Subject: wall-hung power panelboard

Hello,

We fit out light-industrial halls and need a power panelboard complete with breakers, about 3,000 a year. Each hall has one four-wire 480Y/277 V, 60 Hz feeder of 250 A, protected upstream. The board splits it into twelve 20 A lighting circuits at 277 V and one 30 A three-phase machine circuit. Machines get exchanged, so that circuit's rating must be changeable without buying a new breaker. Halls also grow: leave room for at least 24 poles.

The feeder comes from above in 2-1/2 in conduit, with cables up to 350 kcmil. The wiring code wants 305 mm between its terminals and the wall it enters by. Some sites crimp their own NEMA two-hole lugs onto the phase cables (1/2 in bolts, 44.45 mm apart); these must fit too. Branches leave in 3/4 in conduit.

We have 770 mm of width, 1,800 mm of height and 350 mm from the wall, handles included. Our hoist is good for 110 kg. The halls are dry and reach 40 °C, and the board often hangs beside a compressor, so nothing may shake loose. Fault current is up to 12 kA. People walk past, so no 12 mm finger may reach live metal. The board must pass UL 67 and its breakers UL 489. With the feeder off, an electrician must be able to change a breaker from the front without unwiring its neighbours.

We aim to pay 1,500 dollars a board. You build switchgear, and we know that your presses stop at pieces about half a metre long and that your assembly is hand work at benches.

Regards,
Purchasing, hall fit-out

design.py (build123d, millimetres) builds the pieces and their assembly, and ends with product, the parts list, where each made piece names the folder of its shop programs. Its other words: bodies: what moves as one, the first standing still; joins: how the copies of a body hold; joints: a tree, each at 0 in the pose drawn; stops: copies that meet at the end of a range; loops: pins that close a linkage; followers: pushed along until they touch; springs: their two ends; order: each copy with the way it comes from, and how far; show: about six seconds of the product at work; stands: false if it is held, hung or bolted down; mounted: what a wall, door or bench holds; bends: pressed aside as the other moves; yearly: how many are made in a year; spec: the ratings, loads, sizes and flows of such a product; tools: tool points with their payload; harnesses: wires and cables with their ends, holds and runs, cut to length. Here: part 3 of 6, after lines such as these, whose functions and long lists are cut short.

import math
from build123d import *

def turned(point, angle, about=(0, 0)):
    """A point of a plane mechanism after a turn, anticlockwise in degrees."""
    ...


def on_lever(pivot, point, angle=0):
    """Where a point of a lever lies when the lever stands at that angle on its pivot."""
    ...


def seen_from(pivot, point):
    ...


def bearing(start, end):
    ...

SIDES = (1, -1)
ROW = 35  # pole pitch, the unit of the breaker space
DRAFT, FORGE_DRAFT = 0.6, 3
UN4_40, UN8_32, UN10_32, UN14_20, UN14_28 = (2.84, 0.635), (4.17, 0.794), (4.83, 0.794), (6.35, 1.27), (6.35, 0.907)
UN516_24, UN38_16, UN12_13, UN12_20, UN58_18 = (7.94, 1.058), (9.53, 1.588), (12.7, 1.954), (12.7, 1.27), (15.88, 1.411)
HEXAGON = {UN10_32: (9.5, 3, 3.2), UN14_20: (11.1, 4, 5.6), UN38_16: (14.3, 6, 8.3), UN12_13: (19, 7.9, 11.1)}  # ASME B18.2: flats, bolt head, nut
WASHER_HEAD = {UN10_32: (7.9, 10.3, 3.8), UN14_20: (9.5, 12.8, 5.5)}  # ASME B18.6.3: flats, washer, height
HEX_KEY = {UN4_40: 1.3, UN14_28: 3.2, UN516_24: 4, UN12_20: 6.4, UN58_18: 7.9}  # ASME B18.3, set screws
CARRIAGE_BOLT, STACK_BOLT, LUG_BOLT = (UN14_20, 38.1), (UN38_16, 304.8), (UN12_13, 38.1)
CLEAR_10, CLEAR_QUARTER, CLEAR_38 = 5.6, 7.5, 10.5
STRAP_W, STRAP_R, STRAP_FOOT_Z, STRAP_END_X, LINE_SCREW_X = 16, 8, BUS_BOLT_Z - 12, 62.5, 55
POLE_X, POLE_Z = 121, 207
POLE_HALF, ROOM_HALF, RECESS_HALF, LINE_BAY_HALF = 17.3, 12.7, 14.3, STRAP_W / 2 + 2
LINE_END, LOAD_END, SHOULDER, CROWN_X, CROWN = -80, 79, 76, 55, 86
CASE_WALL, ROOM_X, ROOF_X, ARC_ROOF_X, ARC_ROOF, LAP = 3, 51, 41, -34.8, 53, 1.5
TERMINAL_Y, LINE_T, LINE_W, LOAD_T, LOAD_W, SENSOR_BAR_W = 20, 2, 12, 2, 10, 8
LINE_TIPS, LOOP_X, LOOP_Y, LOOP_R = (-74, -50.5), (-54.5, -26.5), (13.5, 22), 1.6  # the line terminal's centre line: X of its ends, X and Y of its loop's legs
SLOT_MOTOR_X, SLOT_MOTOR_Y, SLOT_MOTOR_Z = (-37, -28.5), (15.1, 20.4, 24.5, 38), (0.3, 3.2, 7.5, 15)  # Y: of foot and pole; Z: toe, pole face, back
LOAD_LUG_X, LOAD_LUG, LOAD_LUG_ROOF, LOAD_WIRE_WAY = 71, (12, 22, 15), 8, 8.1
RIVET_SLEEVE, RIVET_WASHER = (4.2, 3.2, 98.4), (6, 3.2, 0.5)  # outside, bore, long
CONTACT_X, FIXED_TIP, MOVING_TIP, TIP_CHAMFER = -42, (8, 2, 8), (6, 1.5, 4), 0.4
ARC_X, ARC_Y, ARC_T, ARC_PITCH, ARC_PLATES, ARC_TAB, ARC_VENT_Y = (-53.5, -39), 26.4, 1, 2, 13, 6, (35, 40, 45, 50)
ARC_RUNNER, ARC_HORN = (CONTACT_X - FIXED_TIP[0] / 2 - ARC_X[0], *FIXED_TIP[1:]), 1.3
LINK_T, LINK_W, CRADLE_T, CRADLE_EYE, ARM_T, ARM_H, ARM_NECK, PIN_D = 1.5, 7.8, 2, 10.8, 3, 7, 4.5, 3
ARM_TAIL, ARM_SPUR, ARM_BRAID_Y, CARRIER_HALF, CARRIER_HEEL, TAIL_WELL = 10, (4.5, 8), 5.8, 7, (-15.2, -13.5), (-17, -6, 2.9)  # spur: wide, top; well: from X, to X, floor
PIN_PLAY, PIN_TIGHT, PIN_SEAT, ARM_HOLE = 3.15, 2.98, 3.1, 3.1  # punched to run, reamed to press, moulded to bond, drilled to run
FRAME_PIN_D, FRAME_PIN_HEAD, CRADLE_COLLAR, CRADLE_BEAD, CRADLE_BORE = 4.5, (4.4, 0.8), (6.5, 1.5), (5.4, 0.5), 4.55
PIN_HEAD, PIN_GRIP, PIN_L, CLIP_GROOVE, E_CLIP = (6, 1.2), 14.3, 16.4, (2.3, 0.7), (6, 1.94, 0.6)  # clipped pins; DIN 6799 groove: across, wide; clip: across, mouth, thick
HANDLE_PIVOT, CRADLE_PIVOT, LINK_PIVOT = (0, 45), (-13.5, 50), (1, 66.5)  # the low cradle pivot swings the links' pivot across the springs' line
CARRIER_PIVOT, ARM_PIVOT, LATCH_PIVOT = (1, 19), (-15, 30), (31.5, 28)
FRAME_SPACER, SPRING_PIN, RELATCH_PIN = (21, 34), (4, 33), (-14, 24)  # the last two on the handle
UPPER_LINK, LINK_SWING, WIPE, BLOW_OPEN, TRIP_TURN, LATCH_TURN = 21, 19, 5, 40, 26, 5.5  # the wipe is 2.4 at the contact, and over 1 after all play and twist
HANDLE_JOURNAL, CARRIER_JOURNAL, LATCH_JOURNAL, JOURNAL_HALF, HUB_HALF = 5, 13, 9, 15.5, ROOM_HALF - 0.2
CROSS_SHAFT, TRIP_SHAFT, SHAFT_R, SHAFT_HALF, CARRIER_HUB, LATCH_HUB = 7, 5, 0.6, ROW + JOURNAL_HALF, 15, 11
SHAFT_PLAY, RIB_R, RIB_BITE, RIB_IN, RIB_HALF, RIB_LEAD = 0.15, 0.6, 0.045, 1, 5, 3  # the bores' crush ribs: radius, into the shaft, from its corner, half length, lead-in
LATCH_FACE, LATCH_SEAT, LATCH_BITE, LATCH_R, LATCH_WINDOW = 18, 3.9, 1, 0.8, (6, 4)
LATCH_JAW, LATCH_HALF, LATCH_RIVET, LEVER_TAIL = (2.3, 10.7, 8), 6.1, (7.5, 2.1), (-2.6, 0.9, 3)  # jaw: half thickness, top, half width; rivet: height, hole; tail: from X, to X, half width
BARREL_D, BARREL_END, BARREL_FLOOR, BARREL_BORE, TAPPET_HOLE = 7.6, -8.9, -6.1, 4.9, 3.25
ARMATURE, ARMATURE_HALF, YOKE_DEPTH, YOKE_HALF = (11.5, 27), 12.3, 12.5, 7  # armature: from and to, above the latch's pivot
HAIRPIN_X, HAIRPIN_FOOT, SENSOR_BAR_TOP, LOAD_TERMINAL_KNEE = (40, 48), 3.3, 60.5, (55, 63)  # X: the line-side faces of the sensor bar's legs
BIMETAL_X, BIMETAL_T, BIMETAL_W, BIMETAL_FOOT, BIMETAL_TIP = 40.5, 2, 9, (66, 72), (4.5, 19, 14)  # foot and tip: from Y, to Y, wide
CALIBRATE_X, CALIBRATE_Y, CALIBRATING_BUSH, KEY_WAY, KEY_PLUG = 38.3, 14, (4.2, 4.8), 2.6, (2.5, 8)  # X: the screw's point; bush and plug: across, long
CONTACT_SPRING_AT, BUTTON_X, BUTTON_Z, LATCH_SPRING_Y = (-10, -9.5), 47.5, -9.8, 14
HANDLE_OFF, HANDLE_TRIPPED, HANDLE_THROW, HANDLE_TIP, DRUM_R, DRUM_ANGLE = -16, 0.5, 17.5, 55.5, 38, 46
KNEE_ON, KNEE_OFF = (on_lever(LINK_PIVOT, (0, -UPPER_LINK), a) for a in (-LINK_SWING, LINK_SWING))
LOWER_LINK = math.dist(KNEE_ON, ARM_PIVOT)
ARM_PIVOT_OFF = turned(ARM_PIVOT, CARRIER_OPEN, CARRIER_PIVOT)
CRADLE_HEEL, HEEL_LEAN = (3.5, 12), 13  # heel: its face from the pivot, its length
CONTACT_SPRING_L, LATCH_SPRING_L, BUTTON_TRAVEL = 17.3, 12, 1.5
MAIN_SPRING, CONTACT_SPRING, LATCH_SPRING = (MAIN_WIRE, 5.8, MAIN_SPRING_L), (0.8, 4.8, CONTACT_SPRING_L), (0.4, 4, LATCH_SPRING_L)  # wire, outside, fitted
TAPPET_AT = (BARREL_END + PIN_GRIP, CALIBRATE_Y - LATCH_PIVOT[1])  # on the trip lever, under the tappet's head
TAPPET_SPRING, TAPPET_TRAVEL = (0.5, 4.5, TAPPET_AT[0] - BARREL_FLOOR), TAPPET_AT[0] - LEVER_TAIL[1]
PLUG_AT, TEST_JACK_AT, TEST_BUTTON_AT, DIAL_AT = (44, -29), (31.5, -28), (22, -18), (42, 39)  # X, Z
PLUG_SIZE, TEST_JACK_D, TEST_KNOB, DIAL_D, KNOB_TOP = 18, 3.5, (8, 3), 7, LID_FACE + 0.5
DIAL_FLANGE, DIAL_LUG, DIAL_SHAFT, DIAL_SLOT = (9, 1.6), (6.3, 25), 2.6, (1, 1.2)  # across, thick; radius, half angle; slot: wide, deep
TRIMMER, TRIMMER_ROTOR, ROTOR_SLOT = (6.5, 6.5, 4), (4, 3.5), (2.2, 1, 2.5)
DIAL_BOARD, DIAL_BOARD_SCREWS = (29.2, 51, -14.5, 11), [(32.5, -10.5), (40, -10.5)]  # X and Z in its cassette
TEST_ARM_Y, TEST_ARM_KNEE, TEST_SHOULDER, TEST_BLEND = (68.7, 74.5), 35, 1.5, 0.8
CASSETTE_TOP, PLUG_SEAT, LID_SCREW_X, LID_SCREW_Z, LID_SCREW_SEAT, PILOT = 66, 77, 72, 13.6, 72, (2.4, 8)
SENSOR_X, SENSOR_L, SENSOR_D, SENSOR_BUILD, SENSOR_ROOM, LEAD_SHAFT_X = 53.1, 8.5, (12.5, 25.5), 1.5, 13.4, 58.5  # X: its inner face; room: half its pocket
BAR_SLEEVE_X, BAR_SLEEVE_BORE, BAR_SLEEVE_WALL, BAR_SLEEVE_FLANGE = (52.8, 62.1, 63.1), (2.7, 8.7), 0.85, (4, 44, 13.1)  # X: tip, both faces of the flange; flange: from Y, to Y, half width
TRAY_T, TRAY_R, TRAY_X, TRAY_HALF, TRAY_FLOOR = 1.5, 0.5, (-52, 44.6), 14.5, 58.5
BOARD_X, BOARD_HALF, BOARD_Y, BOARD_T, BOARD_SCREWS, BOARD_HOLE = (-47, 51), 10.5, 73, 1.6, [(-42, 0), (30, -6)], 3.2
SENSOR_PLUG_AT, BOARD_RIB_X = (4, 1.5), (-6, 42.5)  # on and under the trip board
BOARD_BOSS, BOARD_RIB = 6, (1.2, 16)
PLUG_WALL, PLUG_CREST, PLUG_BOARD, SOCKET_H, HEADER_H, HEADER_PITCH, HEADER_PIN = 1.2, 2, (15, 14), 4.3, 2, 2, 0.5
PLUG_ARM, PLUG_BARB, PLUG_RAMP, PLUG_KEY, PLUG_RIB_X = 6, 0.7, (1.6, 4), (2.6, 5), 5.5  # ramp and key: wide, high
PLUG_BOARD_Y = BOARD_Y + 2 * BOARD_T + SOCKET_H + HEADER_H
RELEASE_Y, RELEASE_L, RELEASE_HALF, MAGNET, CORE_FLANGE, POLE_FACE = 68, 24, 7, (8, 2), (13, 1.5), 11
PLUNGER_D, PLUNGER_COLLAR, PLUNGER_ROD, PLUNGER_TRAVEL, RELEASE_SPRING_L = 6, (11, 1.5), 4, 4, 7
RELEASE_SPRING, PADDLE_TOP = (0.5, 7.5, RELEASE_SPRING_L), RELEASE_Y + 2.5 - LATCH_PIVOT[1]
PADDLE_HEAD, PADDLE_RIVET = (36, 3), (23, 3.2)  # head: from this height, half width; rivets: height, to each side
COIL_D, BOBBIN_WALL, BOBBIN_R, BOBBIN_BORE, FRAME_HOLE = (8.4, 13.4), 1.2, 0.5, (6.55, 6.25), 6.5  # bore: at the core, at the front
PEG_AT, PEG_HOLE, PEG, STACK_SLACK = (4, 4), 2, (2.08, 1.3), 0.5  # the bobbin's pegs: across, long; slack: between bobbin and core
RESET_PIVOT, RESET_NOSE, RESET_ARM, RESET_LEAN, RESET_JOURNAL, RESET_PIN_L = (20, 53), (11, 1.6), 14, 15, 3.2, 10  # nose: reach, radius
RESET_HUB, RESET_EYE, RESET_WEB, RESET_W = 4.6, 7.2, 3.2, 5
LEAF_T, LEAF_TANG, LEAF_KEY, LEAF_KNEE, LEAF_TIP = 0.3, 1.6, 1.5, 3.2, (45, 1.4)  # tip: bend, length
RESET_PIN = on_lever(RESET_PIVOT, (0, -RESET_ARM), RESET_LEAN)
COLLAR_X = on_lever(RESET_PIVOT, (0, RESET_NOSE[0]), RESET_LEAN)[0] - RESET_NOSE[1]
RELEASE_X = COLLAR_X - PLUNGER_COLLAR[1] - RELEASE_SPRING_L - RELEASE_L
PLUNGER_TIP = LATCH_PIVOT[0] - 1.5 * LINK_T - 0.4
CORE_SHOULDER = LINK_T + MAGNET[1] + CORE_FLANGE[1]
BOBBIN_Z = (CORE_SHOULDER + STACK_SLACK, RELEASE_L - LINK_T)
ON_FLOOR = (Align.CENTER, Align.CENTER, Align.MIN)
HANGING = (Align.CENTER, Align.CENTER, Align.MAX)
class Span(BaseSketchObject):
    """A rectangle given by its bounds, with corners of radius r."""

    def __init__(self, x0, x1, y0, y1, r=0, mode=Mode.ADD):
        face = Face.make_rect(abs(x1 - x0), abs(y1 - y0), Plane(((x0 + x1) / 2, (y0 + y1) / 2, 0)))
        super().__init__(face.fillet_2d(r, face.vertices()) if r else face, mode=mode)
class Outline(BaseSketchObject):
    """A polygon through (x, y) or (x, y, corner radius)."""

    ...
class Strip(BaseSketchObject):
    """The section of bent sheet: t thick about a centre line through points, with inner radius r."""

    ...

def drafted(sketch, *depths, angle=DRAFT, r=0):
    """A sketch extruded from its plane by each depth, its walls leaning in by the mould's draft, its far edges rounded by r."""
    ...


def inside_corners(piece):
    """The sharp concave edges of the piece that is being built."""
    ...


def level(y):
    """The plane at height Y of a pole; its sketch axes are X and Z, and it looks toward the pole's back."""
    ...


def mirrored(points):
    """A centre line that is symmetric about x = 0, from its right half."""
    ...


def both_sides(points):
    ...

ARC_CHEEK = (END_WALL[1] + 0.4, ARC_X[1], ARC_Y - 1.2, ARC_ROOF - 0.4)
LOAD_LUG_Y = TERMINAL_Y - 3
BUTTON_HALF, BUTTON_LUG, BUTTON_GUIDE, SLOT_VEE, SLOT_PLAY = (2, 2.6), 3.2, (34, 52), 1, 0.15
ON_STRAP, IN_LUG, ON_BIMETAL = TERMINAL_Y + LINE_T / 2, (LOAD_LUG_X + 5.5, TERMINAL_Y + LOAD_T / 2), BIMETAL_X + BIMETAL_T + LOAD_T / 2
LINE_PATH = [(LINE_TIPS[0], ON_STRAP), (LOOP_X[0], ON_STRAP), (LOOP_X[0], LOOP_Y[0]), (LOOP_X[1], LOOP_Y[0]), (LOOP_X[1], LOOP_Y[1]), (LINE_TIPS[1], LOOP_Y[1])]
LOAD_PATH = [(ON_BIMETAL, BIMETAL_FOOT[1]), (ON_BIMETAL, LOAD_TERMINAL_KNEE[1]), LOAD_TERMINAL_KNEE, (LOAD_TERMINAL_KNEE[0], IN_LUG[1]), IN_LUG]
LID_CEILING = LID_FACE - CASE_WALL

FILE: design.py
def make_cradle():
    """Its tip lies under the latch, its leg stops the knee at ON, and its heel ends the trip. The handle's second pin rests on its ramp when it has tripped, and pushes there to reset it."""
    at_off = on_lever(HANDLE_PIVOT, RELATCH_PIN, HANDLE_OFF)
    tripped = turned(on_lever(HANDLE_PIVOT, RELATCH_PIN, HANDLE_TRIPPED), -TRIP_TURN, CRADLE_PIVOT)
    ramp = [on_lever(pin, (along, -PIN_D / 2), bearing(tripped, at_off)) for pin, along in ((tripped, -3.5), (at_off, 3))]
    leg = [on_lever(KNEE_ON, (-PIN_D / 2, along), -LINK_SWING) for along in (4, -2)]
    heel = [on_lever(CRADLE_PIVOT, (-CRADLE_HEEL[0], along), HEEL_LEAN) for along in (0, CRADLE_HEEL[1])]
    tip = on_lever(LATCH_PIVOT, (LATCH_BITE - LINK_T / 2, LATCH_FACE))
    corners = [heel[0], (*heel[1], 1), (*ramp[0], 1.5), (*ramp[1], 1), (4.4, 70, 4), (15, 56, 6), (26, tip[1], 2), tip, (tip[0] - 1.2, tip[1] - 2.6),
               (28, 41.5, 2), (16, 41.5, 2), (10, leg[0][1], 3), (*leg[0], 1.5), (*leg[1], 0.8), (CRADLE_PIVOT[0], leg[1][1])]
    with BuildPart() as cradle:
        with BuildSketch():
            Outline(*((*seen_from(CRADLE_PIVOT, c), *c[2:]) for c in corners))
            Circle(CRADLE_EYE / 2)
            for at, d in ((CRADLE_PIVOT, CRADLE_BORE), (LINK_PIVOT, PIN_PLAY)):
                with Locations(seen_from(CRADLE_PIVOT, at)):
                    Circle(d / 2, mode=Mode.SUBTRACT)
        extrude(amount=CRADLE_T / 2, both=True)
    return cradle.part


def flat_link(length, *holes):
    with BuildPart() as plate:
        with BuildSketch():
            with Locations((length / 2, 0)):
                SlotCenterToCenter(length, LINK_W)
            for x, d in zip((0, length), holes):
                with Locations((x, 0)):
                    Circle(d / 2, mode=Mode.SUBTRACT)
        extrude(amount=LINK_T / 2, both=True)
    return plate.part


def make_upper_link():
    return flat_link(UPPER_LINK, PIN_TIGHT, PIN_TIGHT)


def make_lower_link():
    return flat_link(LOWER_LINK, PIN_PLAY, PIN_PLAY)


def crush_rib():
    with BuildPart() as rib:
        with BuildSketch(Plane.XZ):
            upper = [(RIB_R, RIB_HALF), (RIB_R / 3, RIB_HALF + RIB_LEAD), (0, RIB_HALF + RIB_LEAD)]
            Outline(*upper, *((x, -z) for x, z in reversed(upper)))
        revolve(axis=Axis.Z)
    return rib.part


def square_bore(shaft):
    """With draft from its middle. There, eight ribs are crushed by the shaft as it is pressed in: they take up its tolerance and key the hub, dry and without backlash."""
    with BuildPart() as bore:
        with BuildSketch(mode=Mode.PRIVATE) as section:
            RectangleRounded(shaft + 2 * SHAFT_PLAY, shaft + 2 * SHAFT_PLAY, SHAFT_R)
        add(drafted(section, JOURNAL_HALF, -JOURNAL_HALF, angle=-DRAFT))
        with PolarLocations(shaft / 2 - RIB_BITE + RIB_R, 4), GridLocations(0, shaft - 2 * RIB_IN, 1, 2):
            add(crush_rib(), mode=Mode.SUBTRACT)
    return bore.part


def carrier_hollows():
    """What is open toward the front of the carrier: the fork for the links, the arm's slot with its ledge, the well for its tail, and the spring's pocket."""
    pin, deep = seen_from(CARRIER_PIVOT, ARM_PIVOT), 12
    ledge = Plane(Pos(*pin) * Rot(Z=WIPE) * level(-ARM_H / 2).location)
    with BuildPart() as hollows:
        with BuildSketch(level(pin[1] - 4.4), mode=Mode.PRIVATE) as fork:
            Span(pin[0] - 4.5, 8, -4.4, 4.4)
        add(drafted(fork, -deep, angle=-DRAFT))
        with BuildSketch(ledge, mode=Mode.PRIVATE) as slot:
            Span(-12, 0, -ARM_T / 2 - 0.15, ARM_T / 2 + 0.15)
        add(drafted(slot, 3 - deep, angle=-DRAFT))
        with BuildSketch(level(TAIL_WELL[2]), mode=Mode.PRIVATE) as well:
            Span(*TAIL_WELL[:2], -ARM_T / 2 - 0.3, ARM_T / 2 + 0.3)
        add(drafted(well, -deep, angle=-DRAFT))
        with BuildSketch(level(CONTACT_SPRING_AT[1]), mode=Mode.PRIVATE) as pocket:
            with Locations((CONTACT_SPRING_AT[0], 0)):
                Circle(CONTACT_SPRING[1] / 2 + 0.2)
        add(drafted(pocket, -CONTACT_SPRING_L, angle=-DRAFT))
    return hollows.part


def make_contact_carrier():
    """Insulating crank with the arm's pin, a heel that ends its swing, and a square bore for the cross shaft."""
    pin = seen_from(CARRIER_PIVOT, ARM_PIVOT)
    with BuildPart() as carrier:
        with BuildSketch(mode=Mode.PRIVATE) as crank:
            x, y = CARRIER_HEEL
            Outline((x, y, 1), (-5, y, 1.5), (3, 0), (-2, 5), (-12, pin[1] + 1), (-25, pin[1] + 1, 1.5), (-25, 3.5, 1.5), (x, 0, 3))
            with Locations(pin):
                Circle(4.5)
        add(drafted(crank, CARRIER_HALF, -CARRIER_HALF))
        with BuildSketch(mode=Mode.PRIVATE) as hub:
            Circle(CARRIER_HUB / 2)
        add(drafted(hub, HUB_HALF, -HUB_HALF, angle=2 * DRAFT))
        for s in SIDES:
            with BuildSketch(Plane.XY.offset(s * HUB_HALF), mode=Mode.PRIVATE) as journal:
                Circle(CARRIER_JOURNAL / 2)
            add(drafted(journal, s * (JOURNAL_HALF - HUB_HALF)))
        add(carrier_hollows(), mode=Mode.SUBTRACT)
        add(square_bore(CROSS_SHAFT), mode=Mode.SUBTRACT)
        with Locations(pin):
            Hole(PIN_PLAY / 2)
    return carrier.part


def latch_slot():
    with BuildSketch(level(LATCH_SEAT), mode=Mode.PRIVATE) as slot:
        RectangleRounded(LINK_T - 0.04, 2 * LATCH_HALF + 1, 0.5)
    return drafted(slot, LATCH_SEAT - LATCH_JAW[1], angle=-DRAFT)[0]


def barrel_bore():
    with BuildSketch(Plane.YZ.offset(BARREL_FLOOR), mode=Mode.PRIVATE) as bore, Locations((TAPPET_AT[1], 0)):
        Circle(BARREL_BORE / 2)
    return drafted(bore, LEVER_TAIL[1] - BARREL_FLOOR, angle=-DRAFT)[0]


def make_trip_lever():
    """The latch plate is riveted in its jaw. The barrel on its tail holds the tappet of a single pole; the button pushes its side arm."""
    (jaw, top, wide), (back, mouth, half), axis = LATCH_JAW, LEVER_TAIL, TAPPET_AT[1]
    push, lean = BUTTON_X - LATCH_PIVOT[0], math.tan(math.radians(DRAFT))
    with BuildPart() as lever:
        Cylinder(LATCH_HUB / 2, 2 * HUB_HALF, rotation=(0, 0, 180))
        for bounds, x0, x1 in (((0, top, -wide, wide), -jaw, jaw), ((axis, 0, -half, half), back, mouth)):
            with BuildSketch(Plane.YZ.offset(x0)):
                Span(*bounds, 0.8)
            extrude(amount=x1 - x0)
        for x in (0, push + 2.5):
            with BuildSketch(Plane.YZ.offset(x)):
                grown = (push - x) * lean
                Span(-2 - grown, 2 + grown, -HUB_HALF, BUTTON_Z + BUTTON_HALF[1] + grown)
        loft(ruled=True)
        with BuildSketch(Plane.YZ.offset(mouth), mode=Mode.PRIVATE) as barrel, Locations((axis, 0)):
            Circle(BARREL_D / 2)
        add(drafted(barrel, BARREL_END - mouth))
        fillet(inside_corners(lever), 0.8)
        Cylinder(LATCH_JOURNAL / 2, 2 * JOURNAL_HALF)
        add([barrel_bore(), latch_slot(), square_bore(TRIP_SHAFT)], mode=Mode.SUBTRACT)
        for y, d in (LATCH_RIVET, (axis, TAPPET_HOLE)):
            with Locations(Plane.YZ * Pos(y, 0)):
                Hole(d / 2)
    return lever.part


PADDLE_RIVETS = [(PADDLE_RIVET[0], s * PADDLE_RIVET[1]) for s in SIDES]


def make_latch_plate():
    """Latch and magnet armature in one; its wings face the yoke's flanges. In the outer poles of three it is armature only."""
    root, top = ARMATURE
    half = [(LATCH_SEAT, LATCH_HALF), (root, LATCH_HALF), (root, ARMATURE_HALF), (top, ARMATURE_HALF)]
    with BuildPart() as plate:
        with BuildSketch(Plane.YZ):
            Outline(*((y, -z, LATCH_R) for y, z in half), *((y, z, LATCH_R) for y, z in reversed(half)))
            with Locations((LATCH_RIVET[0], 0), *PADDLE_RIVETS):
                Circle(LATCH_RIVET[1] / 2, mode=Mode.SUBTRACT)
            Span(LATCH_FACE - LATCH_WINDOW[0], LATCH_FACE, -LATCH_WINDOW[1] / 2, LATCH_WINDOW[1] / 2, 0.6, mode=Mode.SUBTRACT)
        extrude(amount=LINK_T / 2, both=True)
    return plate.part


def make_trip_paddle():
    """Riveted to a latch plate. Of laminate, since it reaches from beside the live bar to the release's plunger."""
    half = [(LATCH_FACE, LATCH_HALF), (ARMATURE[1], LATCH_HALF), PADDLE_HEAD, (PADDLE_TOP, PADDLE_HEAD[1])]
    radii = (LATCH_R, 3, 3, LATCH_R)
    with BuildPart() as paddle:
        with BuildSketch(Plane.YZ):
            side = [(y, z, r) for (y, z), r in zip(half, radii)]
            Outline(*((y, -z, r) for y, z, r in side), *reversed(side))
            with Locations(PADDLE_RIVETS):
                Circle(LATCH_RIVET[1] / 2, mode=Mode.SUBTRACT)
        extrude(amount=LINK_T / 2, both=True)
    return paddle.part


BUTTON_TIP, BUTTON_STOP = LATCH_PIVOT[1] + 2 + BUTTON_HALF[0], BUTTON_GUIDE[1] + BUTTON_TRAVEL


def make_trip_button():
    """A flat stem whose round tip stands on the trip lever; X and Z from its own middle."""
    ceiling = CROWN - CASE_WALL
    with BuildPart() as button:
        with BuildSketch(Plane.YZ, mode=Mode.PRIVATE) as shank:
            Span(BUTTON_TIP, ceiling - 2, -BUTTON_HALF[1], BUTTON_HALF[1])
            Span(ceiling - 4, CROWN + 1.5, -BUTTON_HALF[1], -BUTTON_Z - 0.2)
            Span(ceiling - 4, ceiling, 0, 4 - BUTTON_Z)
        add(drafted(shank, BUTTON_HALF[0], -BUTTON_HALF[0]))
        with Locations((0, BUTTON_TIP)):
            Cylinder(BUTTON_HALF[0], 2 * BUTTON_HALF[1] - 0.2)
        with BuildSketch(Plane.YZ):  # lug that ends its stroke on the guide
            Span(BUTTON_STOP, BUTTON_STOP + CASE_WALL, -2.4, 2.4)
        extrude(amount=BUTTON_LUG)
    return button.part


def behind_test_arm():
    """What the test button's arm leaves free for the wall round the mechanism."""
    back, face, stem = BUTTON_Z - BUTTON_HALF[1], TEST_BUTTON_AT[1] + TEST_KNOB[1] / 2, BUTTON_X - BUTTON_HALF[0]
    with BuildPart() as room:
        with BuildSketch(level(CASSETTE_TOP)):
            Outline((0, back), (stem, back), (stem - 1, face, 1.5), (1, face))
        extrude(amount=CASSETTE_TOP - KNOB_TOP - CASE_WALL)
    return room.part


def make_test_button():
    """Its stem stands on the middle trip lever. An arm leads under the rating plug's guides to the knob beside the handle."""
    x0, x1, (low, high) = BUTTON_X - BUTTON_HALF[0], BUTTON_X + BUTTON_HALF[0], TEST_ARM_Y
    near, far = (TEST_BUTTON_AT[0] + s * TEST_KNOB[0] / 2 for s in SIDES)
    back, front = BUTTON_Z - BUTTON_HALF[1], TEST_BUTTON_AT[1] - TEST_KNOB[1] / 2
    with BuildPart() as button:
        with BuildSketch(Plane.XY.offset(back), mode=Mode.PRIVATE) as arm:
            Outline((x1, low), (x1, high), (TEST_ARM_KNEE, high, 3), (near + TEST_SHOULDER, LID_CEILING), (far - TEST_SHOULDER, LID_CEILING),
                    (far - TEST_SHOULDER, LID_CEILING - CASE_WALL, 2), (near + TEST_SHOULDER, low, 3))
            Span(far, near, LID_CEILING, KNOB_TOP + BUTTON_TRAVEL)  # still proud of the lid when a finger has pressed it home
        add(drafted(arm, front - back))
        add(behind_test_arm(), mode=Mode.SUBTRACT)
        with BuildSketch(level(CASSETTE_TOP)):  # the leads pass this corner
            Outline((x0, front), (x1, front), (x1, front + x1 - x0))
        extrude(amount=CASSETTE_TOP - LID_CEILING, mode=Mode.SUBTRACT)
        with BuildSketch(Plane.XY.offset(back), mode=Mode.PRIVATE) as stem:
            Span(x0, x1, BUTTON_TIP, high)
            Span(x0, BUTTON_X + BUTTON_LUG, BUTTON_STOP, BUTTON_STOP + CASE_WALL)
            with Locations((BUTTON_X, BUTTON_TIP)):
                Circle(BUTTON_HALF[0])
        add(drafted(stem, 2 * BUTTON_HALF[1]))
        fillet(button.edges().sort_by_distance((BUTTON_X, low, back))[0], TEST_BLEND)
        with BuildSketch(Plane.XY.offset(back), mode=Mode.PRIVATE) as shutter:  # fills the slot in the cassette's roof, and is guided by it
            Span(x0, ROOM_X - 0.3, CASSETTE_TOP - CASE_WALL, CASSETTE_TOP, 0.5)
        add(drafted(shutter, -back - 0.25))
    return button.part


def tube(outer, inner, length):
    with BuildPart() as ring:
        Cylinder(outer / 2, length, align=ON_FLOOR)
        Hole(inner / 2)
    return ring.part


def coil_spring(wire, outer, length):
    """Drawn as its envelope"""
    return tube(outer, outer - 2 * wire, length)


def make_main_spring():
    """Music wire, close-wound with 10 N of initial tension, hooked round the knee pin and the handle's pin. It pulls 38 N at ON, 49 N as the toggle snaps
    (1,490 MPa in the hooks, 800 in the coils) and still 13 N when tripped. Coils drawn as their envelope, hooks as rings that end at the wire's centre"""
    wire, outer, length = MAIN_SPRING
    mean = outer - wire
    with BuildPart() as spring:
        with Locations((0, 0, mean - wire)):
            add(coil_spring(wire, outer, length - 2 * (mean - wire)))
        with Locations([Plane.XZ * Pos(0, z) for z in (mean / 2, length - mean / 2)]):
            Torus(mean / 2, wire / 2)
        Box(2 * outer, 2 * outer, length, align=ON_FLOOR, mode=Mode.INTERSECT)
    return spring.part


def make_contact_spring():
    """26 N with the contacts closed, which gives them 5.8 N; 49 N with the arm blown right open."""
    return coil_spring(*CONTACT_SPRING)


def make_latch_spring():
    return coil_spring(*LATCH_SPRING)


def make_tappet_spring():
    """7 N as fitted, where the latch takes 5.4; 12.5 N with the tappet pushed home, which is 110 MPa in the bimetal's root."""
    return coil_spring(*TAPPET_SPRING)


# ---------------------------------------------------------------- current path and arc chute

def bent_strip(path, thick, wide, r=None):
    with BuildPart() as strip:
        with BuildSketch():
            Strip(path, thick, r)
        extrude(amount=wide / 2, both=True)
    return strip.part


def make_line_terminal():
    """A reverse loop: under the contact arm its current runs against the arm's, so that a heavy fault blows the arm open before the mechanism has moved."""
    with BuildPart() as terminal:
        add(bent_strip(LINE_PATH, LINE_T, LINE_W, LOOP_R))
        with Locations(level(TERMINAL_Y + LINE_T) * Pos(LINE_SCREW_X - POLE_X, 0)):
            Hole(CLEAR_10 / 2, LINE_T)
    return terminal.part


def make_slot_motor():
    """A stack of laminations, coated with epoxy. Two meet toe to toe inside the line terminal's loop, and draw its field into the slot in which the arm rises."""
    (sole, instep, chin, top), (toe, face, throat, back) = SLOT_MOTOR_Y, SLOT_MOTOR_Z
    with BuildPart() as stack:
        with BuildSketch(Plane.YZ):
            Outline(*((y, z, 0.5) for y, z in ((sole, toe), (instep, toe), (instep, throat), (chin, throat), (chin, face), (top, face), (top, back), (sole, back))))
        extrude(amount=(SLOT_MOTOR_X[1] - SLOT_MOTOR_X[0]) / 2, both=True)
    return stack.part


def block(*size):
    with BuildPart() as piece:
        Box(*size)
    return piece.part


def contact_tip(length, thick, wide):
    """Pressed from powder. Its back (-Y) has a layer of fine silver, which the braze wets; the chamfer round its working face turns it the right way up in the feeder."""
    with BuildPart() as tip:
        with BuildSketch(level(0)):
            RectangleRounded(length, wide, 0.8)
        extrude(amount=thick / 2, both=True)
        chamfer(tip.faces().sort_by(Axis.Y)[-1].edges(), TIP_CHAMFER)
    return tip.part


def make_fixed_contact():
    return contact_tip(*FIXED_TIP)


def make_moving_contact():
    return contact_tip(*MOVING_TIP)


def make_arc_runner():
    """Flush with the fixed contact; it leads the arc's root off the silver and under the lowest plate."""
    return block(*ARC_RUNNER)


def make_contact_arm():
    """Slim, so that a fault throws it open fast, against the arc chamber's roof. Its raked nose is the arc's horn. Its round tail rolls on the spring, and the spur above takes the braid."""
    nose, h, (wide, top) = CONTACT_X - ARM_PIVOT[0] - 4, ARM_H / 2, ARM_SPUR
    neck = ARM_NECK - h
    with BuildPart() as arm:
        with BuildSketch():
            Outline((nose, -h, 0.8), (ARM_TAIL, -h, h), (ARM_TAIL, top, 0.8), (ARM_TAIL - wide, top, 1.5), (ARM_TAIL - wide, h, 2), (-5, h, 8), (-15, neck, 8),
                    (nose + 3.5, neck, 2), (nose + 2, h, 0.8), (nose - ARC_HORN, h, 0.8))
            Circle(ARM_HOLE / 2, mode=Mode.SUBTRACT)
        extrude(amount=ARM_T / 2, both=True)
    return arm.part


def make_arc_plate():
    """Thirteen split the arc into 420 V, more than the supply's crest: a fault of 14 kA is cut off at 11 kA and 290,000 A2s."""
    half = (ARC_X[1] - ARC_X[0]) / 2
    with BuildPart() as plate:
        with BuildSketch(level(0)):
            Span(-half, half, -ROOM_HALF, ROOM_HALF, 0.8)
            Rectangle(ARC_TAB, 2 * (ROOM_HALF + LINK_T))
            Outline((half + 1, -6), (half + 1, 6), (6.5 - half, 3.5, 1), (2.5 - half, 0, 1), (6.5 - half, -3.5, 1), mode=Mode.SUBTRACT)
        extrude(amount=-ARC_T)
    return plate.part


def make_arc_cheek():
    with BuildPart() as cheek:
        with BuildSketch():
            Span(*ARC_CHEEK, 1)
            with Locations([(sum(ARC_X) / 2, ARC_Y + ARC_T / 2 + k * ARC_PITCH) for k in range(ARC_PLATES)]):
                Rectangle(ARC_TAB - 0.04, ARC_T, mode=Mode.SUBTRACT)
        extrude(amount=LINK_T / 2, both=True)
    return cheek.part


def make_bimetal():
    """Grade TB1577, good for 450 C, its low-expansion side toward the trip lever. It carries the pole's current, and touches nothing from its foot to the braid. Left free its screw would move
    0.85 at the rating (1.15 in air of 40 C) and 1.5 at 135%. It is set to trip at 1.35: 0.2 to reach the tappet, 0.8 to free the latch, the rest for the 5.4 N that this takes.
    From 120 A up to the magnet's pickup that takes 100,000 A2s at most, where a 12 AWG wire bears 145,000. A fault of 14 kA heats it by 200 K. Drawn cold and rigid"""
    end, shoulder, wide = BIMETAL_TIP
    half = [(end, wide / 2, 1.5), (shoulder, wide / 2, 1.5), (shoulder + (wide - BIMETAL_W) / 2, BIMETAL_W / 2, 1.5), (BIMETAL_FOOT[1], BIMETAL_W / 2, 1)]
    with BuildPart() as strip:
        with BuildSketch(Plane.YZ):  # the wide tip keeps the full section beside the bush
            Outline(*((y, -z, r) for y, z, r in half), *reversed(half))
            with Locations((CALIBRATE_Y, 0)):
                Circle(CALIBRATING_BUSH[0] / 2, mode=Mode.SUBTRACT)
        extrude(amount=BIMETAL_T)
    return strip.part


def make_load_terminal():
    """Of brass, which draws little heat from the bimetal that is brazed to it."""
    return bent_strip(LOAD_PATH, LOAD_T, LOAD_W)


def make_sensor_bar():
    """From the braid up through the magnet yoke, down behind it, and through the sensor to the lug."""
    up, down = (x + LOAD_T / 2 for x in HAIRPIN_X)
    return bent_strip([(up, HAIRPIN_FOOT), (up, SENSOR_BAR_TOP), (down, SENSOR_BAR_TOP), (down, IN_LUG[1]), IN_LUG], LOAD_T, SENSOR_BAR_W)


def make_magnet_yoke():
    """A steel hat section round the bimetal or sensor bar, its flanges seated in both case halves; the origin is the latch's pivot. The flanges draw the latch plate,
    which ends its swing flat on them, from about 480 A in a single pole, and from 540 A in each pole of three, where it backs up the electronic trip."""
    flange, back, leg = LINK_T, YOKE_DEPTH - LINK_T / 2, YOKE_HALF - LINK_T / 2
    half = [(flange, RECESS_HALF - 0.1), (flange, leg), (back, leg)]
    with BuildPart() as yoke:
        with BuildSketch(level(ARMATURE[0])):
            Strip([*half, *((x, -z) for x, z in reversed(half))], LINK_T, 0.8)
        extrude(amount=ARMATURE[0] - ARMATURE[1])
    return yoke.part


def make_key_plug():
    """Seals the calibrating key's way once the riveted pole has been set under current."""
    return rod(*KEY_PLUG)


def load_lug_profile():
    """A length of extruded box. The terminal lies in a slot on its floor; the wire's way above is no wider than the screw, so that no strand gets past it."""
    length, high, wide = LOAD_LUG
    floor = TERMINAL_Y - LOAD_LUG_Y
    with BuildPart() as profile:
        with BuildSketch(Plane.YZ):
            Span(0, high, -wide / 2, wide / 2, 1)
            Span(floor, floor + LOAD_T + 0.3, -LOAD_W / 2 - 0.4, LOAD_W / 2 + 0.4, 0.4, mode=Mode.SUBTRACT)
            Span(floor + 1, high - LOAD_LUG_ROOF, -LOAD_WIRE_WAY / 2, LOAD_WIRE_WAY / 2, 0.4, mode=Mode.SUBTRACT)
        extrude(amount=length / 2, both=True)
    return profile.part

def make_load_lug():
    with BuildPart() as lug:
        add(load_lug_profile())
        with Locations(level(LOAD_LUG[1])):
            Hole(UN516_24[0] / 2, LOAD_LUG_ROOF)
    return lug.part


# ---------------------------------------------------------------- three-pole linkage and electronic trip

def square_shaft(size):
    with BuildPart() as shaft:
        with BuildSketch():
            RectangleRounded(size, size, SHAFT_R)
        extrude(amount=SHAFT_HALF, both=True)
    return shaft.part


def make_cross_shaft():
    return square_shaft(CROSS_SHAFT)


def make_trip_shaft():
    return square_shaft(TRIP_SHAFT)


def make_sensor_core():
    return tube(SENSOR_D[1] - 2 * SENSOR_BUILD, SENSOR_D[0] + 2 * SENSOR_BUILD, SENSOR_L - 2 * SENSOR_BUILD)


def make_sensor_winding():
    """The current transformer's secondary, wound round its ring core with a gap at its ends. Its bore and its pocket leave room for its coat of epoxy."""
    r0, r1 = (d / 2 for d in SENSOR_D)
    with BuildPart() as winding:
        with BuildSketch(Plane.XZ):
            Span(r0, r1, -SENSOR_BUILD, SENSOR_L - SENSOR_BUILD, SENSOR_BUILD)
        revolve(axis=Axis.Z)
        add(make_sensor_core(), mode=Mode.SUBTRACT)
        with Locations(Plane.YZ.offset(r1) * Pos(0, SENSOR_L / 2 - SENSOR_BUILD)):
            Box(1, 3, 2 * SENSOR_BUILD + 1, mode=Mode.SUBTRACT)
    return winding.part


def sleeve_bore():
    with BuildSketch(Plane.YZ.offset(BAR_SLEEVE_X[0]), mode=Mode.PRIVATE) as bore, Locations((IN_LUG[1], 0)):
        RectangleRounded(*BAR_SLEEVE_BORE, 0.3)
    return drafted(bore, BAR_SLEEVE_X[2] - BAR_SLEEVE_X[0], angle=-DRAFT)[0]


def make_bar_sleeve():
    """Slips over the coated bar, inside the sensor. Its flange crosses the case's seam above and below, so that the live lug lies 13 or more over the surface from the winding."""
    (tip, inner, outer), (low, high, half) = BAR_SLEEVE_X, BAR_SLEEVE_FLANGE
    with BuildPart() as sleeve:
        with BuildSketch(Plane.YZ.offset(inner)):
            Span(low, high, -half, half, 1)
        extrude(amount=outer - inner)
        with BuildSketch(Plane.YZ.offset(tip), mode=Mode.PRIVATE) as neck, Locations((IN_LUG[1], 0)):
            RectangleRounded(*(size + 2 * BAR_SLEEVE_WALL for size in BAR_SLEEVE_BORE), 0.3 + BAR_SLEEVE_WALL)
        add(drafted(neck, inner - tip, angle=-DRAFT))
        fillet(inside_corners(sleeve), 0.4)
        add(sleeve_bore(), mode=Mode.SUBTRACT)
    return sleeve.part


def make_rivet_sleeve():
    """In one length through all three cassettes, so that no seam leads to a stack rivet."""
    return tube(*RIVET_SLEEVE)


TRAY_TOP = CASSETTE_TOP + TRAY_T
BOARD_WELL, RELEASE_WELL, NEST_H, ROD_NOTCH = (ARC_ROOF_X + 0.3, ROOF_X - 0.3), (RELEASE_X - 6, 27.5), 4.5, PLUNGER_ROD / 2 + 0.2
HOOD, HOOD_TOP, CHIMNEY_HALF, CHIMNEY_PLAY = (RELEASE_WELL[1], 35.6, PADDLE_HEAD[1] + 0.6), BOARD_Y - 0.5, 4.2, 0.2  # hood, inside: from X, to X, half width


def tray(well, floor):
    """Shuts an outer cassette against arc gas: a rim under the lid, and a well between the cassette's walls."""
    with BuildPart() as pan:
        with BuildSketch(level(TRAY_TOP)):
            Span(*TRAY_X, -TRAY_HALF, TRAY_HALF, 1)
        extrude(amount=TRAY_T)
        for inset, y, mode in ((0, floor - TRAY_T, Mode.ADD), (TRAY_T, floor, Mode.SUBTRACT)):
            with BuildSketch(level(TRAY_TOP), mode=Mode.PRIVATE) as walls:
                Span(well[0] + inset, well[1] - inset, inset - HUB_HALF, HUB_HALF - inset, 2.5 - inset)
            add(drafted(walls, TRAY_TOP - y, r=TRAY_T - inset), mode=mode)
    return pan.part


def board_boss(at, foot):
    with BuildSketch(level(BOARD_Y), mode=Mode.PRIVATE) as boss, Locations(at):
        Circle(BOARD_BOSS / 2)
    return drafted(boss, BOARD_Y - foot, angle=-DRAFT)


def board_pilots(places):
    with BuildSketch(level(BOARD_Y), mode=Mode.PRIVATE) as pilots, Locations(places):
        Circle(PILOT[0] / 2)
    return drafted(pilots, BOARD_Y - CASSETTE_TOP)


def board_rib(at, length, foot):
    with BuildSketch(level(foot), mode=Mode.PRIVATE) as rib, Locations(at):
        RectangleRounded(BOARD_RIB[0], length, TRAY_R)
    return drafted(rib, foot - BOARD_Y)


def make_board_tray():
    floor = CASSETTE_TOP - 1
    with BuildPart() as carrier:
        add(tray(BOARD_WELL, floor))
        for at, foot in zip(BOARD_SCREWS, (TRAY_TOP, floor)):
            add(board_boss(at, foot))
        for x, foot in zip(BOARD_RIB_X, (floor, TRAY_TOP)):  # under the board's middle and the plug's socket
            add(board_rib((x, 0), BOARD_RIB[1], foot))
        fillet(inside_corners(carrier), TRAY_R)
        add(board_pilots(BOARD_SCREWS), mode=Mode.SUBTRACT)
    return carrier.part


def hood_room():
    mouth = CASSETTE_TOP - 2 * TRAY_R
    with BuildSketch(level(mouth), mode=Mode.PRIVATE) as room:
        Span(*HOOD[:2], -HOOD[2], HOOD[2], TRAY_R)
    return drafted(room, mouth + TRAY_T - HOOD_TOP)[0]


def rod_notch():
    """The plunger's rod is laid into it from above; a tongue of the lid fills the rest."""
    with BuildPart() as notch:
        with BuildSketch(Plane.YZ.offset(PLUNGER_TIP + 0.2)):
            with Locations((RELEASE_Y, 0)):
                Circle(ROD_NOTCH)
            Outline((RELEASE_Y, -ROD_NOTCH), (BOARD_Y, -ROD_NOTCH - 0.1), (BOARD_Y, ROD_NOTCH + 0.1), (RELEASE_Y, ROD_NOTCH))
        extrude(amount=-3 * TRAY_T)
    return notch.part


def make_release_tray():
    """A hood shuts in the paddle's head, and a chimney reaches down round the reset lever's hub: only running gaps lead out of the cassette."""
    stop, wall, lever, nest_at = COLLAR_X + PLUNGER_TRAVEL - 0.1, HUB_HALF - TRAY_T / 2, RESET_W / 2 + 0.5, (RELEASE_X + RELEASE_L / 2, 0)
    flue = RESET_HUB / 2 + CHIMNEY_PLAY
    with BuildPart() as carrier:
        add(tray(RELEASE_WELL, TRAY_FLOOR))
        for at in DIAL_BOARD_SCREWS:
            add(board_boss(at, TRAY_TOP))
        add(board_rib((DIAL_AT[0], DIAL_AT[1] - ROW), TRIMMER[1], TRAY_TOP))
        fillet([edge for edge in inside_corners(carrier) if edge.center().Y > TRAY_TOP - 0.1], TRAY_R)
        with BuildSketch(level(TRAY_FLOOR), mode=Mode.PRIVATE) as nest, Locations(nest_at):
            RectangleRounded(RELEASE_L + 2 * TRAY_T, 2 * (RELEASE_HALF + TRAY_T), 1)
        add(drafted(nest, -NEST_H))
        with BuildSketch(level(TRAY_FLOOR), mode=Mode.PRIVATE) as stops:  # for the plunger's collar
            for s in SIDES:
                Span(stop, stop + 2, s * lever, s * wall, 0.4)
        add(drafted(stops, TRAY_FLOOR - RELEASE_Y - 3))
        with BuildSketch(level(TRAY_FLOOR - TRAY_T), mode=Mode.PRIVATE) as chimney, Locations((RESET_PIVOT[0], 0)):
            RectangleRounded(2 * (flue + TRAY_T), 2 * CHIMNEY_HALF, 1)
        add(drafted(chimney, TRAY_FLOOR - TRAY_T - RESET_PIVOT[1]))
        fillet([edge for edge in inside_corners(carrier) if edge.center().Y < TRAY_TOP - 0.1], TRAY_R)
        add(board_pilots(DIAL_BOARD_SCREWS), mode=Mode.SUBTRACT)
        with BuildSketch(level(TRAY_FLOOR), mode=Mode.PRIVATE) as seat, Locations(nest_at):
            Rectangle(RELEASE_L + 0.1, 2 * RELEASE_HALF + 0.1)
        add(drafted(seat, -NEST_H, angle=-DRAFT), mode=Mode.SUBTRACT)
        with BuildSketch(level(RESET_PIVOT[1] - 1), mode=Mode.PRIVATE) as way, Locations((RESET_PIVOT[0], 0)):  # for the reset spring
            Rectangle(2 * flue, RESET_W + 2 * CHIMNEY_PLAY)
        add(drafted(way, RESET_PIVOT[1] - 1 - TRAY_FLOOR - TRAY_R, angle=-DRAFT), mode=Mode.SUBTRACT)
        with Locations(RESET_PIVOT):
            Cylinder(flue, 2 * CHIMNEY_HALF + 1, mode=Mode.SUBTRACT)
        with BuildSketch(level(TRAY_TOP), mode=Mode.PRIVATE) as hood:
            Span(HOOD[0] - TRAY_T, HOOD[1] + TRAY_T, -HOOD[2] - TRAY_T, HOOD[2] + TRAY_T, TRAY_T)
        add(drafted(hood, TRAY_TOP - HOOD_TOP, r=TRAY_R))
        add([hood_room(), rod_notch()], mode=Mode.SUBTRACT)
    return carrier.part


def screwed_board(x0, x1, z0, z1, screws):
    """Given by X and Z of its cassette."""
    with BuildPart() as board:
        with BuildSketch():
            Span(x0, x1, -z0, -z1, 1.5)
            with Locations([(x, -z) for x, z in screws]):
                Circle(BOARD_HOLE / 2, mode=Mode.SUBTRACT)
        extrude(amount=BOARD_T)
    return board.part


def make_trip_board():
    return screwed_board(*BOARD_X, -BOARD_HALF, BOARD_HALF, BOARD_SCREWS)


def make_dial_board():
    return screwed_board(*DIAL_BOARD, DIAL_BOARD_SCREWS)


DIAL_SEAT = LID_CEILING - 0.2 - BOARD_Y - BOARD_T


def make_pickup_dial():
    """Sets the instantaneous trip from 3 to 12 times the rating. The open end of its screwdriver slot is the pointer; the board's face is z = 0."""
    under, top = DIAL_SEAT - DIAL_FLANGE[1], KNOB_TOP - BOARD_Y - BOARD_T
    shaft, head, flange, wall = DIAL_SHAFT / 2, DIAL_D / 2, DIAL_FLANGE[0] / 2, PLUG_WALL
    with BuildPart() as dial:
        with BuildSketch(Plane.XZ):
            Outline((0, TRIMMER[2]), (shaft - 0.05, TRIMMER[2]), (shaft + 0.05, DIAL_SEAT + wall, 0.4), (head - wall + 0.05, DIAL_SEAT + wall, 0.4), (head - wall + 0.2, under),
                    (flange, under), (flange, DIAL_SEAT), (head, DIAL_SEAT, 0.4), (head - 0.05, top, 0.4), (0, top))
        revolve(axis=Axis.Z)
        with BuildSketch(Plane.XY.offset(under)):  # meets the stop under the lid
            Circle(DIAL_LUG[0])
            Outline((0, 0), *mirrored([turned((0, DIAL_FLANGE[0]), -DIAL_LUG[1])]), mode=Mode.INTERSECT)
            Circle(flange - 0.3, mode=Mode.SUBTRACT)
        extrude(amount=DIAL_FLANGE[1])
        with BuildSketch(Plane.XY.offset(TRIMMER[2])):
            Rectangle(ROTOR_SLOT[0], ROTOR_SLOT[1] + 0.04)
        extrude(amount=0.3 - ROTOR_SLOT[2])
        with BuildSketch(Plane.XY.offset(top), mode=Mode.PRIVATE) as slot:
            Span(-DIAL_SLOT[0] / 2, DIAL_SLOT[0] / 2, wall - head, flange, 0.4)
        add(drafted(slot, -DIAL_SLOT[1], r=0.3), mode=Mode.SUBTRACT)
    return dial.part


PLUG_H = KNOB_TOP - PLUG_SEAT


def plug_body():
    with BuildPart() as body:
        with BuildSketch(Plane.XY.offset(PLUG_CREST), mode=Mode.PRIVATE) as cup:
            RectangleRounded(PLUG_SIZE, PLUG_SIZE, 1.7)
        add(drafted(cup, PLUG_H - PLUG_CREST, -PLUG_CREST))
        with BuildSketch(Plane.XY.offset(PLUG_H)):
            RectangleRounded(PLUG_SIZE - 4, PLUG_SIZE - 4, 1)
        extrude(amount=-0.2, mode=Mode.SUBTRACT)
    return body.part


def make_rating_plug():
    """The burden resistors on its board set the breaker's rating. Two arms snap under the lid; a puller's blades free them by their ramps."""
    half, room, roof, seat = PLUG_SIZE / 2, PLUG_SIZE - 2 * PLUG_WALL, PLUG_H - PLUG_WALL, PLUG_BOARD_Y - PLUG_SEAT
    with BuildPart() as plug:
        add(plug_body())
        with BuildSketch(mode=Mode.PRIVATE) as hollow:
            RectangleRounded(room, room, 0.7)
        add(drafted(hollow, roof), mode=Mode.SUBTRACT)
        with BuildSketch(Plane.XY.offset(roof), mode=Mode.PRIVATE) as ribs:  # the board's seats
            with GridLocations(0, 2 * PLUG_RIB_X, 1, 2):
                for s in SIDES:
                    Span(s * PLUG_RIB_X, s * (half - 0.3), -PLUG_WALL / 2, PLUG_WALL / 2, 0.5)
        add(drafted(ribs, seat - roof))
        with BuildSketch(Plane.XY.offset(roof), mode=Mode.PRIVATE) as key:  # enters the board's notch
            Span(0.5 - half, -PLUG_RIB_X, -PLUG_WALL / 2, PLUG_WALL / 2, 0.5)
        add(drafted(key, seat - BOARD_T - roof))
        fillet([edge for edge in inside_corners(plug) if edge.center().Z < roof + 0.1], PLUG_WALL / 3)
        for wide, rise in ((PLUG_ARM, 0), PLUG_RAMP):
            with BuildSketch(Plane.YZ):
                for s in SIDES:
                    Outline((s * (half - 0.1), 0.2), (s * (half + PLUG_BARB), PLUG_CREST - 0.3), (s * (half + PLUG_BARB), PLUG_CREST), (s * (half - 0.1), PLUG_CREST + rise))
            extrude(amount=wide / 2, both=True)
        with BuildSketch(Plane.XZ), GridLocations(PLUG_ARM + 1, 0, 2, 1):  # slits beside the arms
            Outline(*mirrored([(0.45, roof - 0.5, 0.4), (0.55, 0)]))
        extrude(amount=PLUG_SIZE, both=True, mode=Mode.SUBTRACT)
        with BuildSketch(Plane.YZ):  # for the lid's key
            Outline(*mirrored([(PLUG_KEY[0] / 2 + 0.1, PLUG_KEY[1] + 0.4, 0.4), (PLUG_KEY[0] / 2 + 0.4, 0)]))
        extrude(amount=PLUG_SIZE, mode=Mode.SUBTRACT)
    return plug.part


def make_plug_board():
    with BuildPart() as board:
        with BuildSketch():
            RectangleRounded(*PLUG_BOARD, 1)
            Span(-PLUG_SIZE, 0.2 - PLUG_RIB_X, -PLUG_WALL / 2 - 0.2, PLUG_WALL / 2 + 0.2, 0.6, mode=Mode.SUBTRACT)
        extrude(amount=BOARD_T)
    return board.part


def make_release_frame():
    """The release's pieces lie along z, from the outer face of its rear leg."""
    foot, t = TRAY_FLOOR - RELEASE_Y + LINK_T / 2, LINK_T / 2
    with BuildPart() as frame:
        with BuildSketch(Plane.YZ):
            Strip([(RELEASE_HALF, t), (foot, t), (foot, RELEASE_L - t), (RELEASE_HALF, RELEASE_L - t)], LINK_T, 1)
        extrude(amount=RELEASE_HALF, both=True)
        with Locations((0, 0, RELEASE_L)):
            Hole(FRAME_HOLE / 2, LINK_T)
            with Locations(both_sides([PEG_AT])):
                Hole(PEG_HOLE / 2, LINK_T)
    return frame.part


def make_release_core():
    """The pole that the plunger sticks to; its flange is the bypass into which the pulse shifts the magnet's flux."""
    back, rim, r = LINK_T + MAGNET[1], CORE_FLANGE[0] / 2, PLUNGER_D / 2
    with BuildPart() as core:
        with BuildSketch(Plane.XZ):
            Outline((0, back), (rim, back), (rim, CORE_SHOULDER), (r, CORE_SHOULDER, 0.3), (r, POLE_FACE - 0.2), (r - 0.2, POLE_FACE), (0, POLE_FACE))
        revolve(axis=Axis.Z)
    return core.part


def make_release_bobbin():
    """The plunger's guide. Two pegs centre it on the hole in the frame's front leg; its other end stands clear of the core."""
    z0, z1 = BOBBIN_Z
    tube_r, flange = COIL_D[0] / 2, RELEASE_HALF - 0.1
    lower = [(flange, z0), (flange, z0 + BOBBIN_WALL - 0.15), (tube_r, z0 + BOBBIN_WALL, BOBBIN_R)]
    with BuildPart() as bobbin:
        with BuildSketch(Plane.XZ):
            Outline((BOBBIN_BORE[0] / 2, z0), *lower, *((r, z0 + z1 - z, *corner) for r, z, *corner in reversed(lower)), (BOBBIN_BORE[1] / 2, z1))
        revolve(axis=Axis.Z)
        with BuildSketch(Plane.XY.offset(z1)), Locations(both_sides([PEG_AT])):
            Circle(PEG[0] / 2)
        extrude(amount=PEG[1])
        chamfer(bobbin.edges().group_by(Axis.Z)[-1], 0.2)
    return bobbin.part


def make_release_coil():
    with BuildPart() as coil:
        with BuildSketch(Plane.XZ):
            Span(COIL_D[0] / 2, COIL_D[1] / 2, 0, BOBBIN_Z[1] - BOBBIN_Z[0] - 2 * BOBBIN_WALL, BOBBIN_R)
        revolve(axis=Axis.Z)
    return coil.part


def make_release_plunger():
    r, rim, stem = PLUNGER_D / 2, PLUNGER_COLLAR[0] / 2, PLUNGER_ROD / 2
    seat, front, tip = RELEASE_L + RELEASE_SPRING_L, COLLAR_X - RELEASE_X, PLUNGER_TIP - RELEASE_X
    with BuildPart() as plunger:
        with BuildSketch(Plane.XZ):
            Outline((0, POLE_FACE), (r - 0.2, POLE_FACE), (r, POLE_FACE + 0.2), (r, seat, 0.3), (rim, seat), (rim, front), (stem, front, 0.3), (stem, tip, 1.5), (0, tip))
        revolve(axis=Axis.Z)
    return plunger.part


def make_release_spring():
    return coil_spring(*RELEASE_SPRING)


def make_reset_spring():
    """The lever's nose, a leaf that is bent 0.8 further than it sits. With all play of the links taken up, it brings the plunger within the 0.3 from which the magnet draws it home."""
    reach, crest = RESET_NOSE[0], RESET_NOSE[1] - LEAF_T / 2
    lean, (bend, tip) = math.degrees(math.asin(crest / (reach - LEAF_KNEE))), LEAF_TIP
    corner = on_lever((0, reach), (-crest / math.cos(math.radians(bend / 2)), 0), lean - bend / 2)
    with BuildPart() as leaf:
        with BuildSketch():
            Strip([(0, -LEAF_TANG), (0, LEAF_KNEE), corner, on_lever(corner, (0, tip), lean - bend)], LEAF_T, RESET_NOSE[1] - LEAF_T)
        extrude(amount=RESET_W / 2, both=True)
        with Locations(Plane.YZ):
            Hole(LEAF_KEY / 2)
    return leaf.part


def make_reset_lever():
    """Moulded over the tang of its spring. It insulates the release from the links, which are live."""
    with BuildPart() as lever:
        with BuildSketch():
            Span(-RESET_WEB / 2, RESET_WEB / 2, -RESET_ARM, 0)
            with Locations((0, -RESET_ARM)):
                Circle(RESET_EYE / 2)
                Circle(PIN_PLAY / 2, mode=Mode.SUBTRACT)
        extrude(amount=RESET_W / 2, both=True)
        with BuildSketch(mode=Mode.PRIVATE) as shaft:
            SlotOverall(RESET_HUB - 0.2, RESET_JOURNAL + 0.4, rotation=90)
        add(drafted(shaft, HUB_HALF, -HUB_HALF))
        with BuildSketch(mode=Mode.PRIVATE) as hub:
            Circle(RESET_HUB / 2)
        add(drafted(hub, *(s * (CHIMNEY_HALF + CHIMNEY_PLAY) for s in SIDES)))
        Cylinder(RESET_JOURNAL / 2, 2 * JOURNAL_HALF)
        add(make_reset_spring(), mode=Mode.SUBTRACT)
    return lever.part


def make_reset_link():
    return flat_link(math.dist(ARM_PIVOT_OFF, RESET_PIN), PIN_PLAY, PIN_TIGHT)


# ---------------------------------------------------------------- standard parts

def hex_washer_screw(thread, length):
    """Slotted hexagon washer head."""
    d, (flats, washer, head) = thread[0], WASHER_HEAD[thread]
    with BuildPart() as screw:
        Cylinder(washer / 2, 0.9, align=ON_FLOOR)
        with BuildSketch():
            RegularPolygon(flats / 2, 6, major_radius=False)
        extrude(amount=head)
        chamfer(screw.faces().sort_by(Axis.Z)[-1].edges(), 0.4)
        with Locations((0, 0, head)):
            Box(washer, 0.28 * d, 0.7 * d, mode=Mode.SUBTRACT)
        Cylinder(d / 2, length, align=HANGING)
    return screw.part


def pan_screw(d, length, head_d, head):
    with BuildPart() as screw:
        Cylinder(head_d / 2, head, align=ON_FLOOR)
        fillet(screw.edges().sort_by(Axis.Z)[-1], 0.65 * head)
        with Locations((0, 0, head)), PolarLocations(0, 2, angular_range=180):
            Box(0.42 * head_d, 0.2 * d, head, mode=Mode.SUBTRACT)
        Cylinder(d / 2, length, align=HANGING)
    return screw.part


def hex_bolt(thread, length):
    d, (flats, head, _) = thread[0], HEXAGON[thread]
    with BuildPart() as bolt:
        with BuildSketch():
            RegularPolygon(flats / 2, 6, major_radius=False)
        extrude(amount=head)
        Cylinder(d / 2, length, align=HANGING)
    return bolt.part


def hex_nut(thread):
    d, (flats, _, high) = thread[0], HEXAGON[thread]
    with BuildPart() as nut:
        with BuildSketch():
            RegularPolygon(flats / 2, 6, major_radius=False)
            Circle(d / 2, mode=Mode.SUBTRACT)
        extrude(amount=high)
    return nut.part


def set_screw(thread, length):
    """Its point is the origin."""
    d, key = thread[0], HEX_KEY[thread]
    with BuildPart() as screw:
        Cylinder(d / 2, length, align=ON_FLOOR)
        chamfer(screw.edges().sort_by(Axis.Z)[0], d / 8)
        with BuildSketch(Plane.XY.offset(length)):
            RegularPolygon(key / 2, 6, major_radius=False)
        extrude(amount=-0.8 * key, mode=Mode.SUBTRACT)
    return screw.part


def rod(d, length):
    with BuildPart() as pin:
        Cylinder(d / 2, length, align=ON_FLOOR)
    return pin.part


def rivet(d, grip):
    head, high = 0.875 * d, 0.6 * d
    with BuildPart() as piece:
        with BuildSketch(Plane.XZ):
            upper = [(d / 2, 0), (head, 0), (head, high, high - 0.1), (0, high)]
            Outline(*upper, *((p[0], -grip - p[1], *p[2:]) for p in reversed(upper)))
        revolve(axis=Axis.Z)
    return piece.part


def make_e_clip():
    """DIN 6799; its mouth looks along x."""
    d, mouth, thick = E_CLIP
    with BuildPart() as clip:
        with BuildSketch():
            Circle(d / 2)
            Circle(CLIP_GROOVE[0] / 2, mode=Mode.SUBTRACT)
            Span(0, d, -mouth / 2, mouth / 2, mode=Mode.SUBTRACT)
        extrude(amount=thick)
    return clip.part


def make_carriage_bolt():
    with BuildPart() as bolt:
        with BuildSketch(Plane.XZ):
            Outline((0, 0), (7.5, 0), (7.5, 0.6), (3.5, 3.6, 8), (0, 3.6))
        revolve(axis=Axis.Z)
        Box(6.6, 6.6, 4, align=HANGING)
        Cylinder(UN14_20[0] / 2, CARRIAGE_BOLT[1], align=HANGING)
    return bolt.part
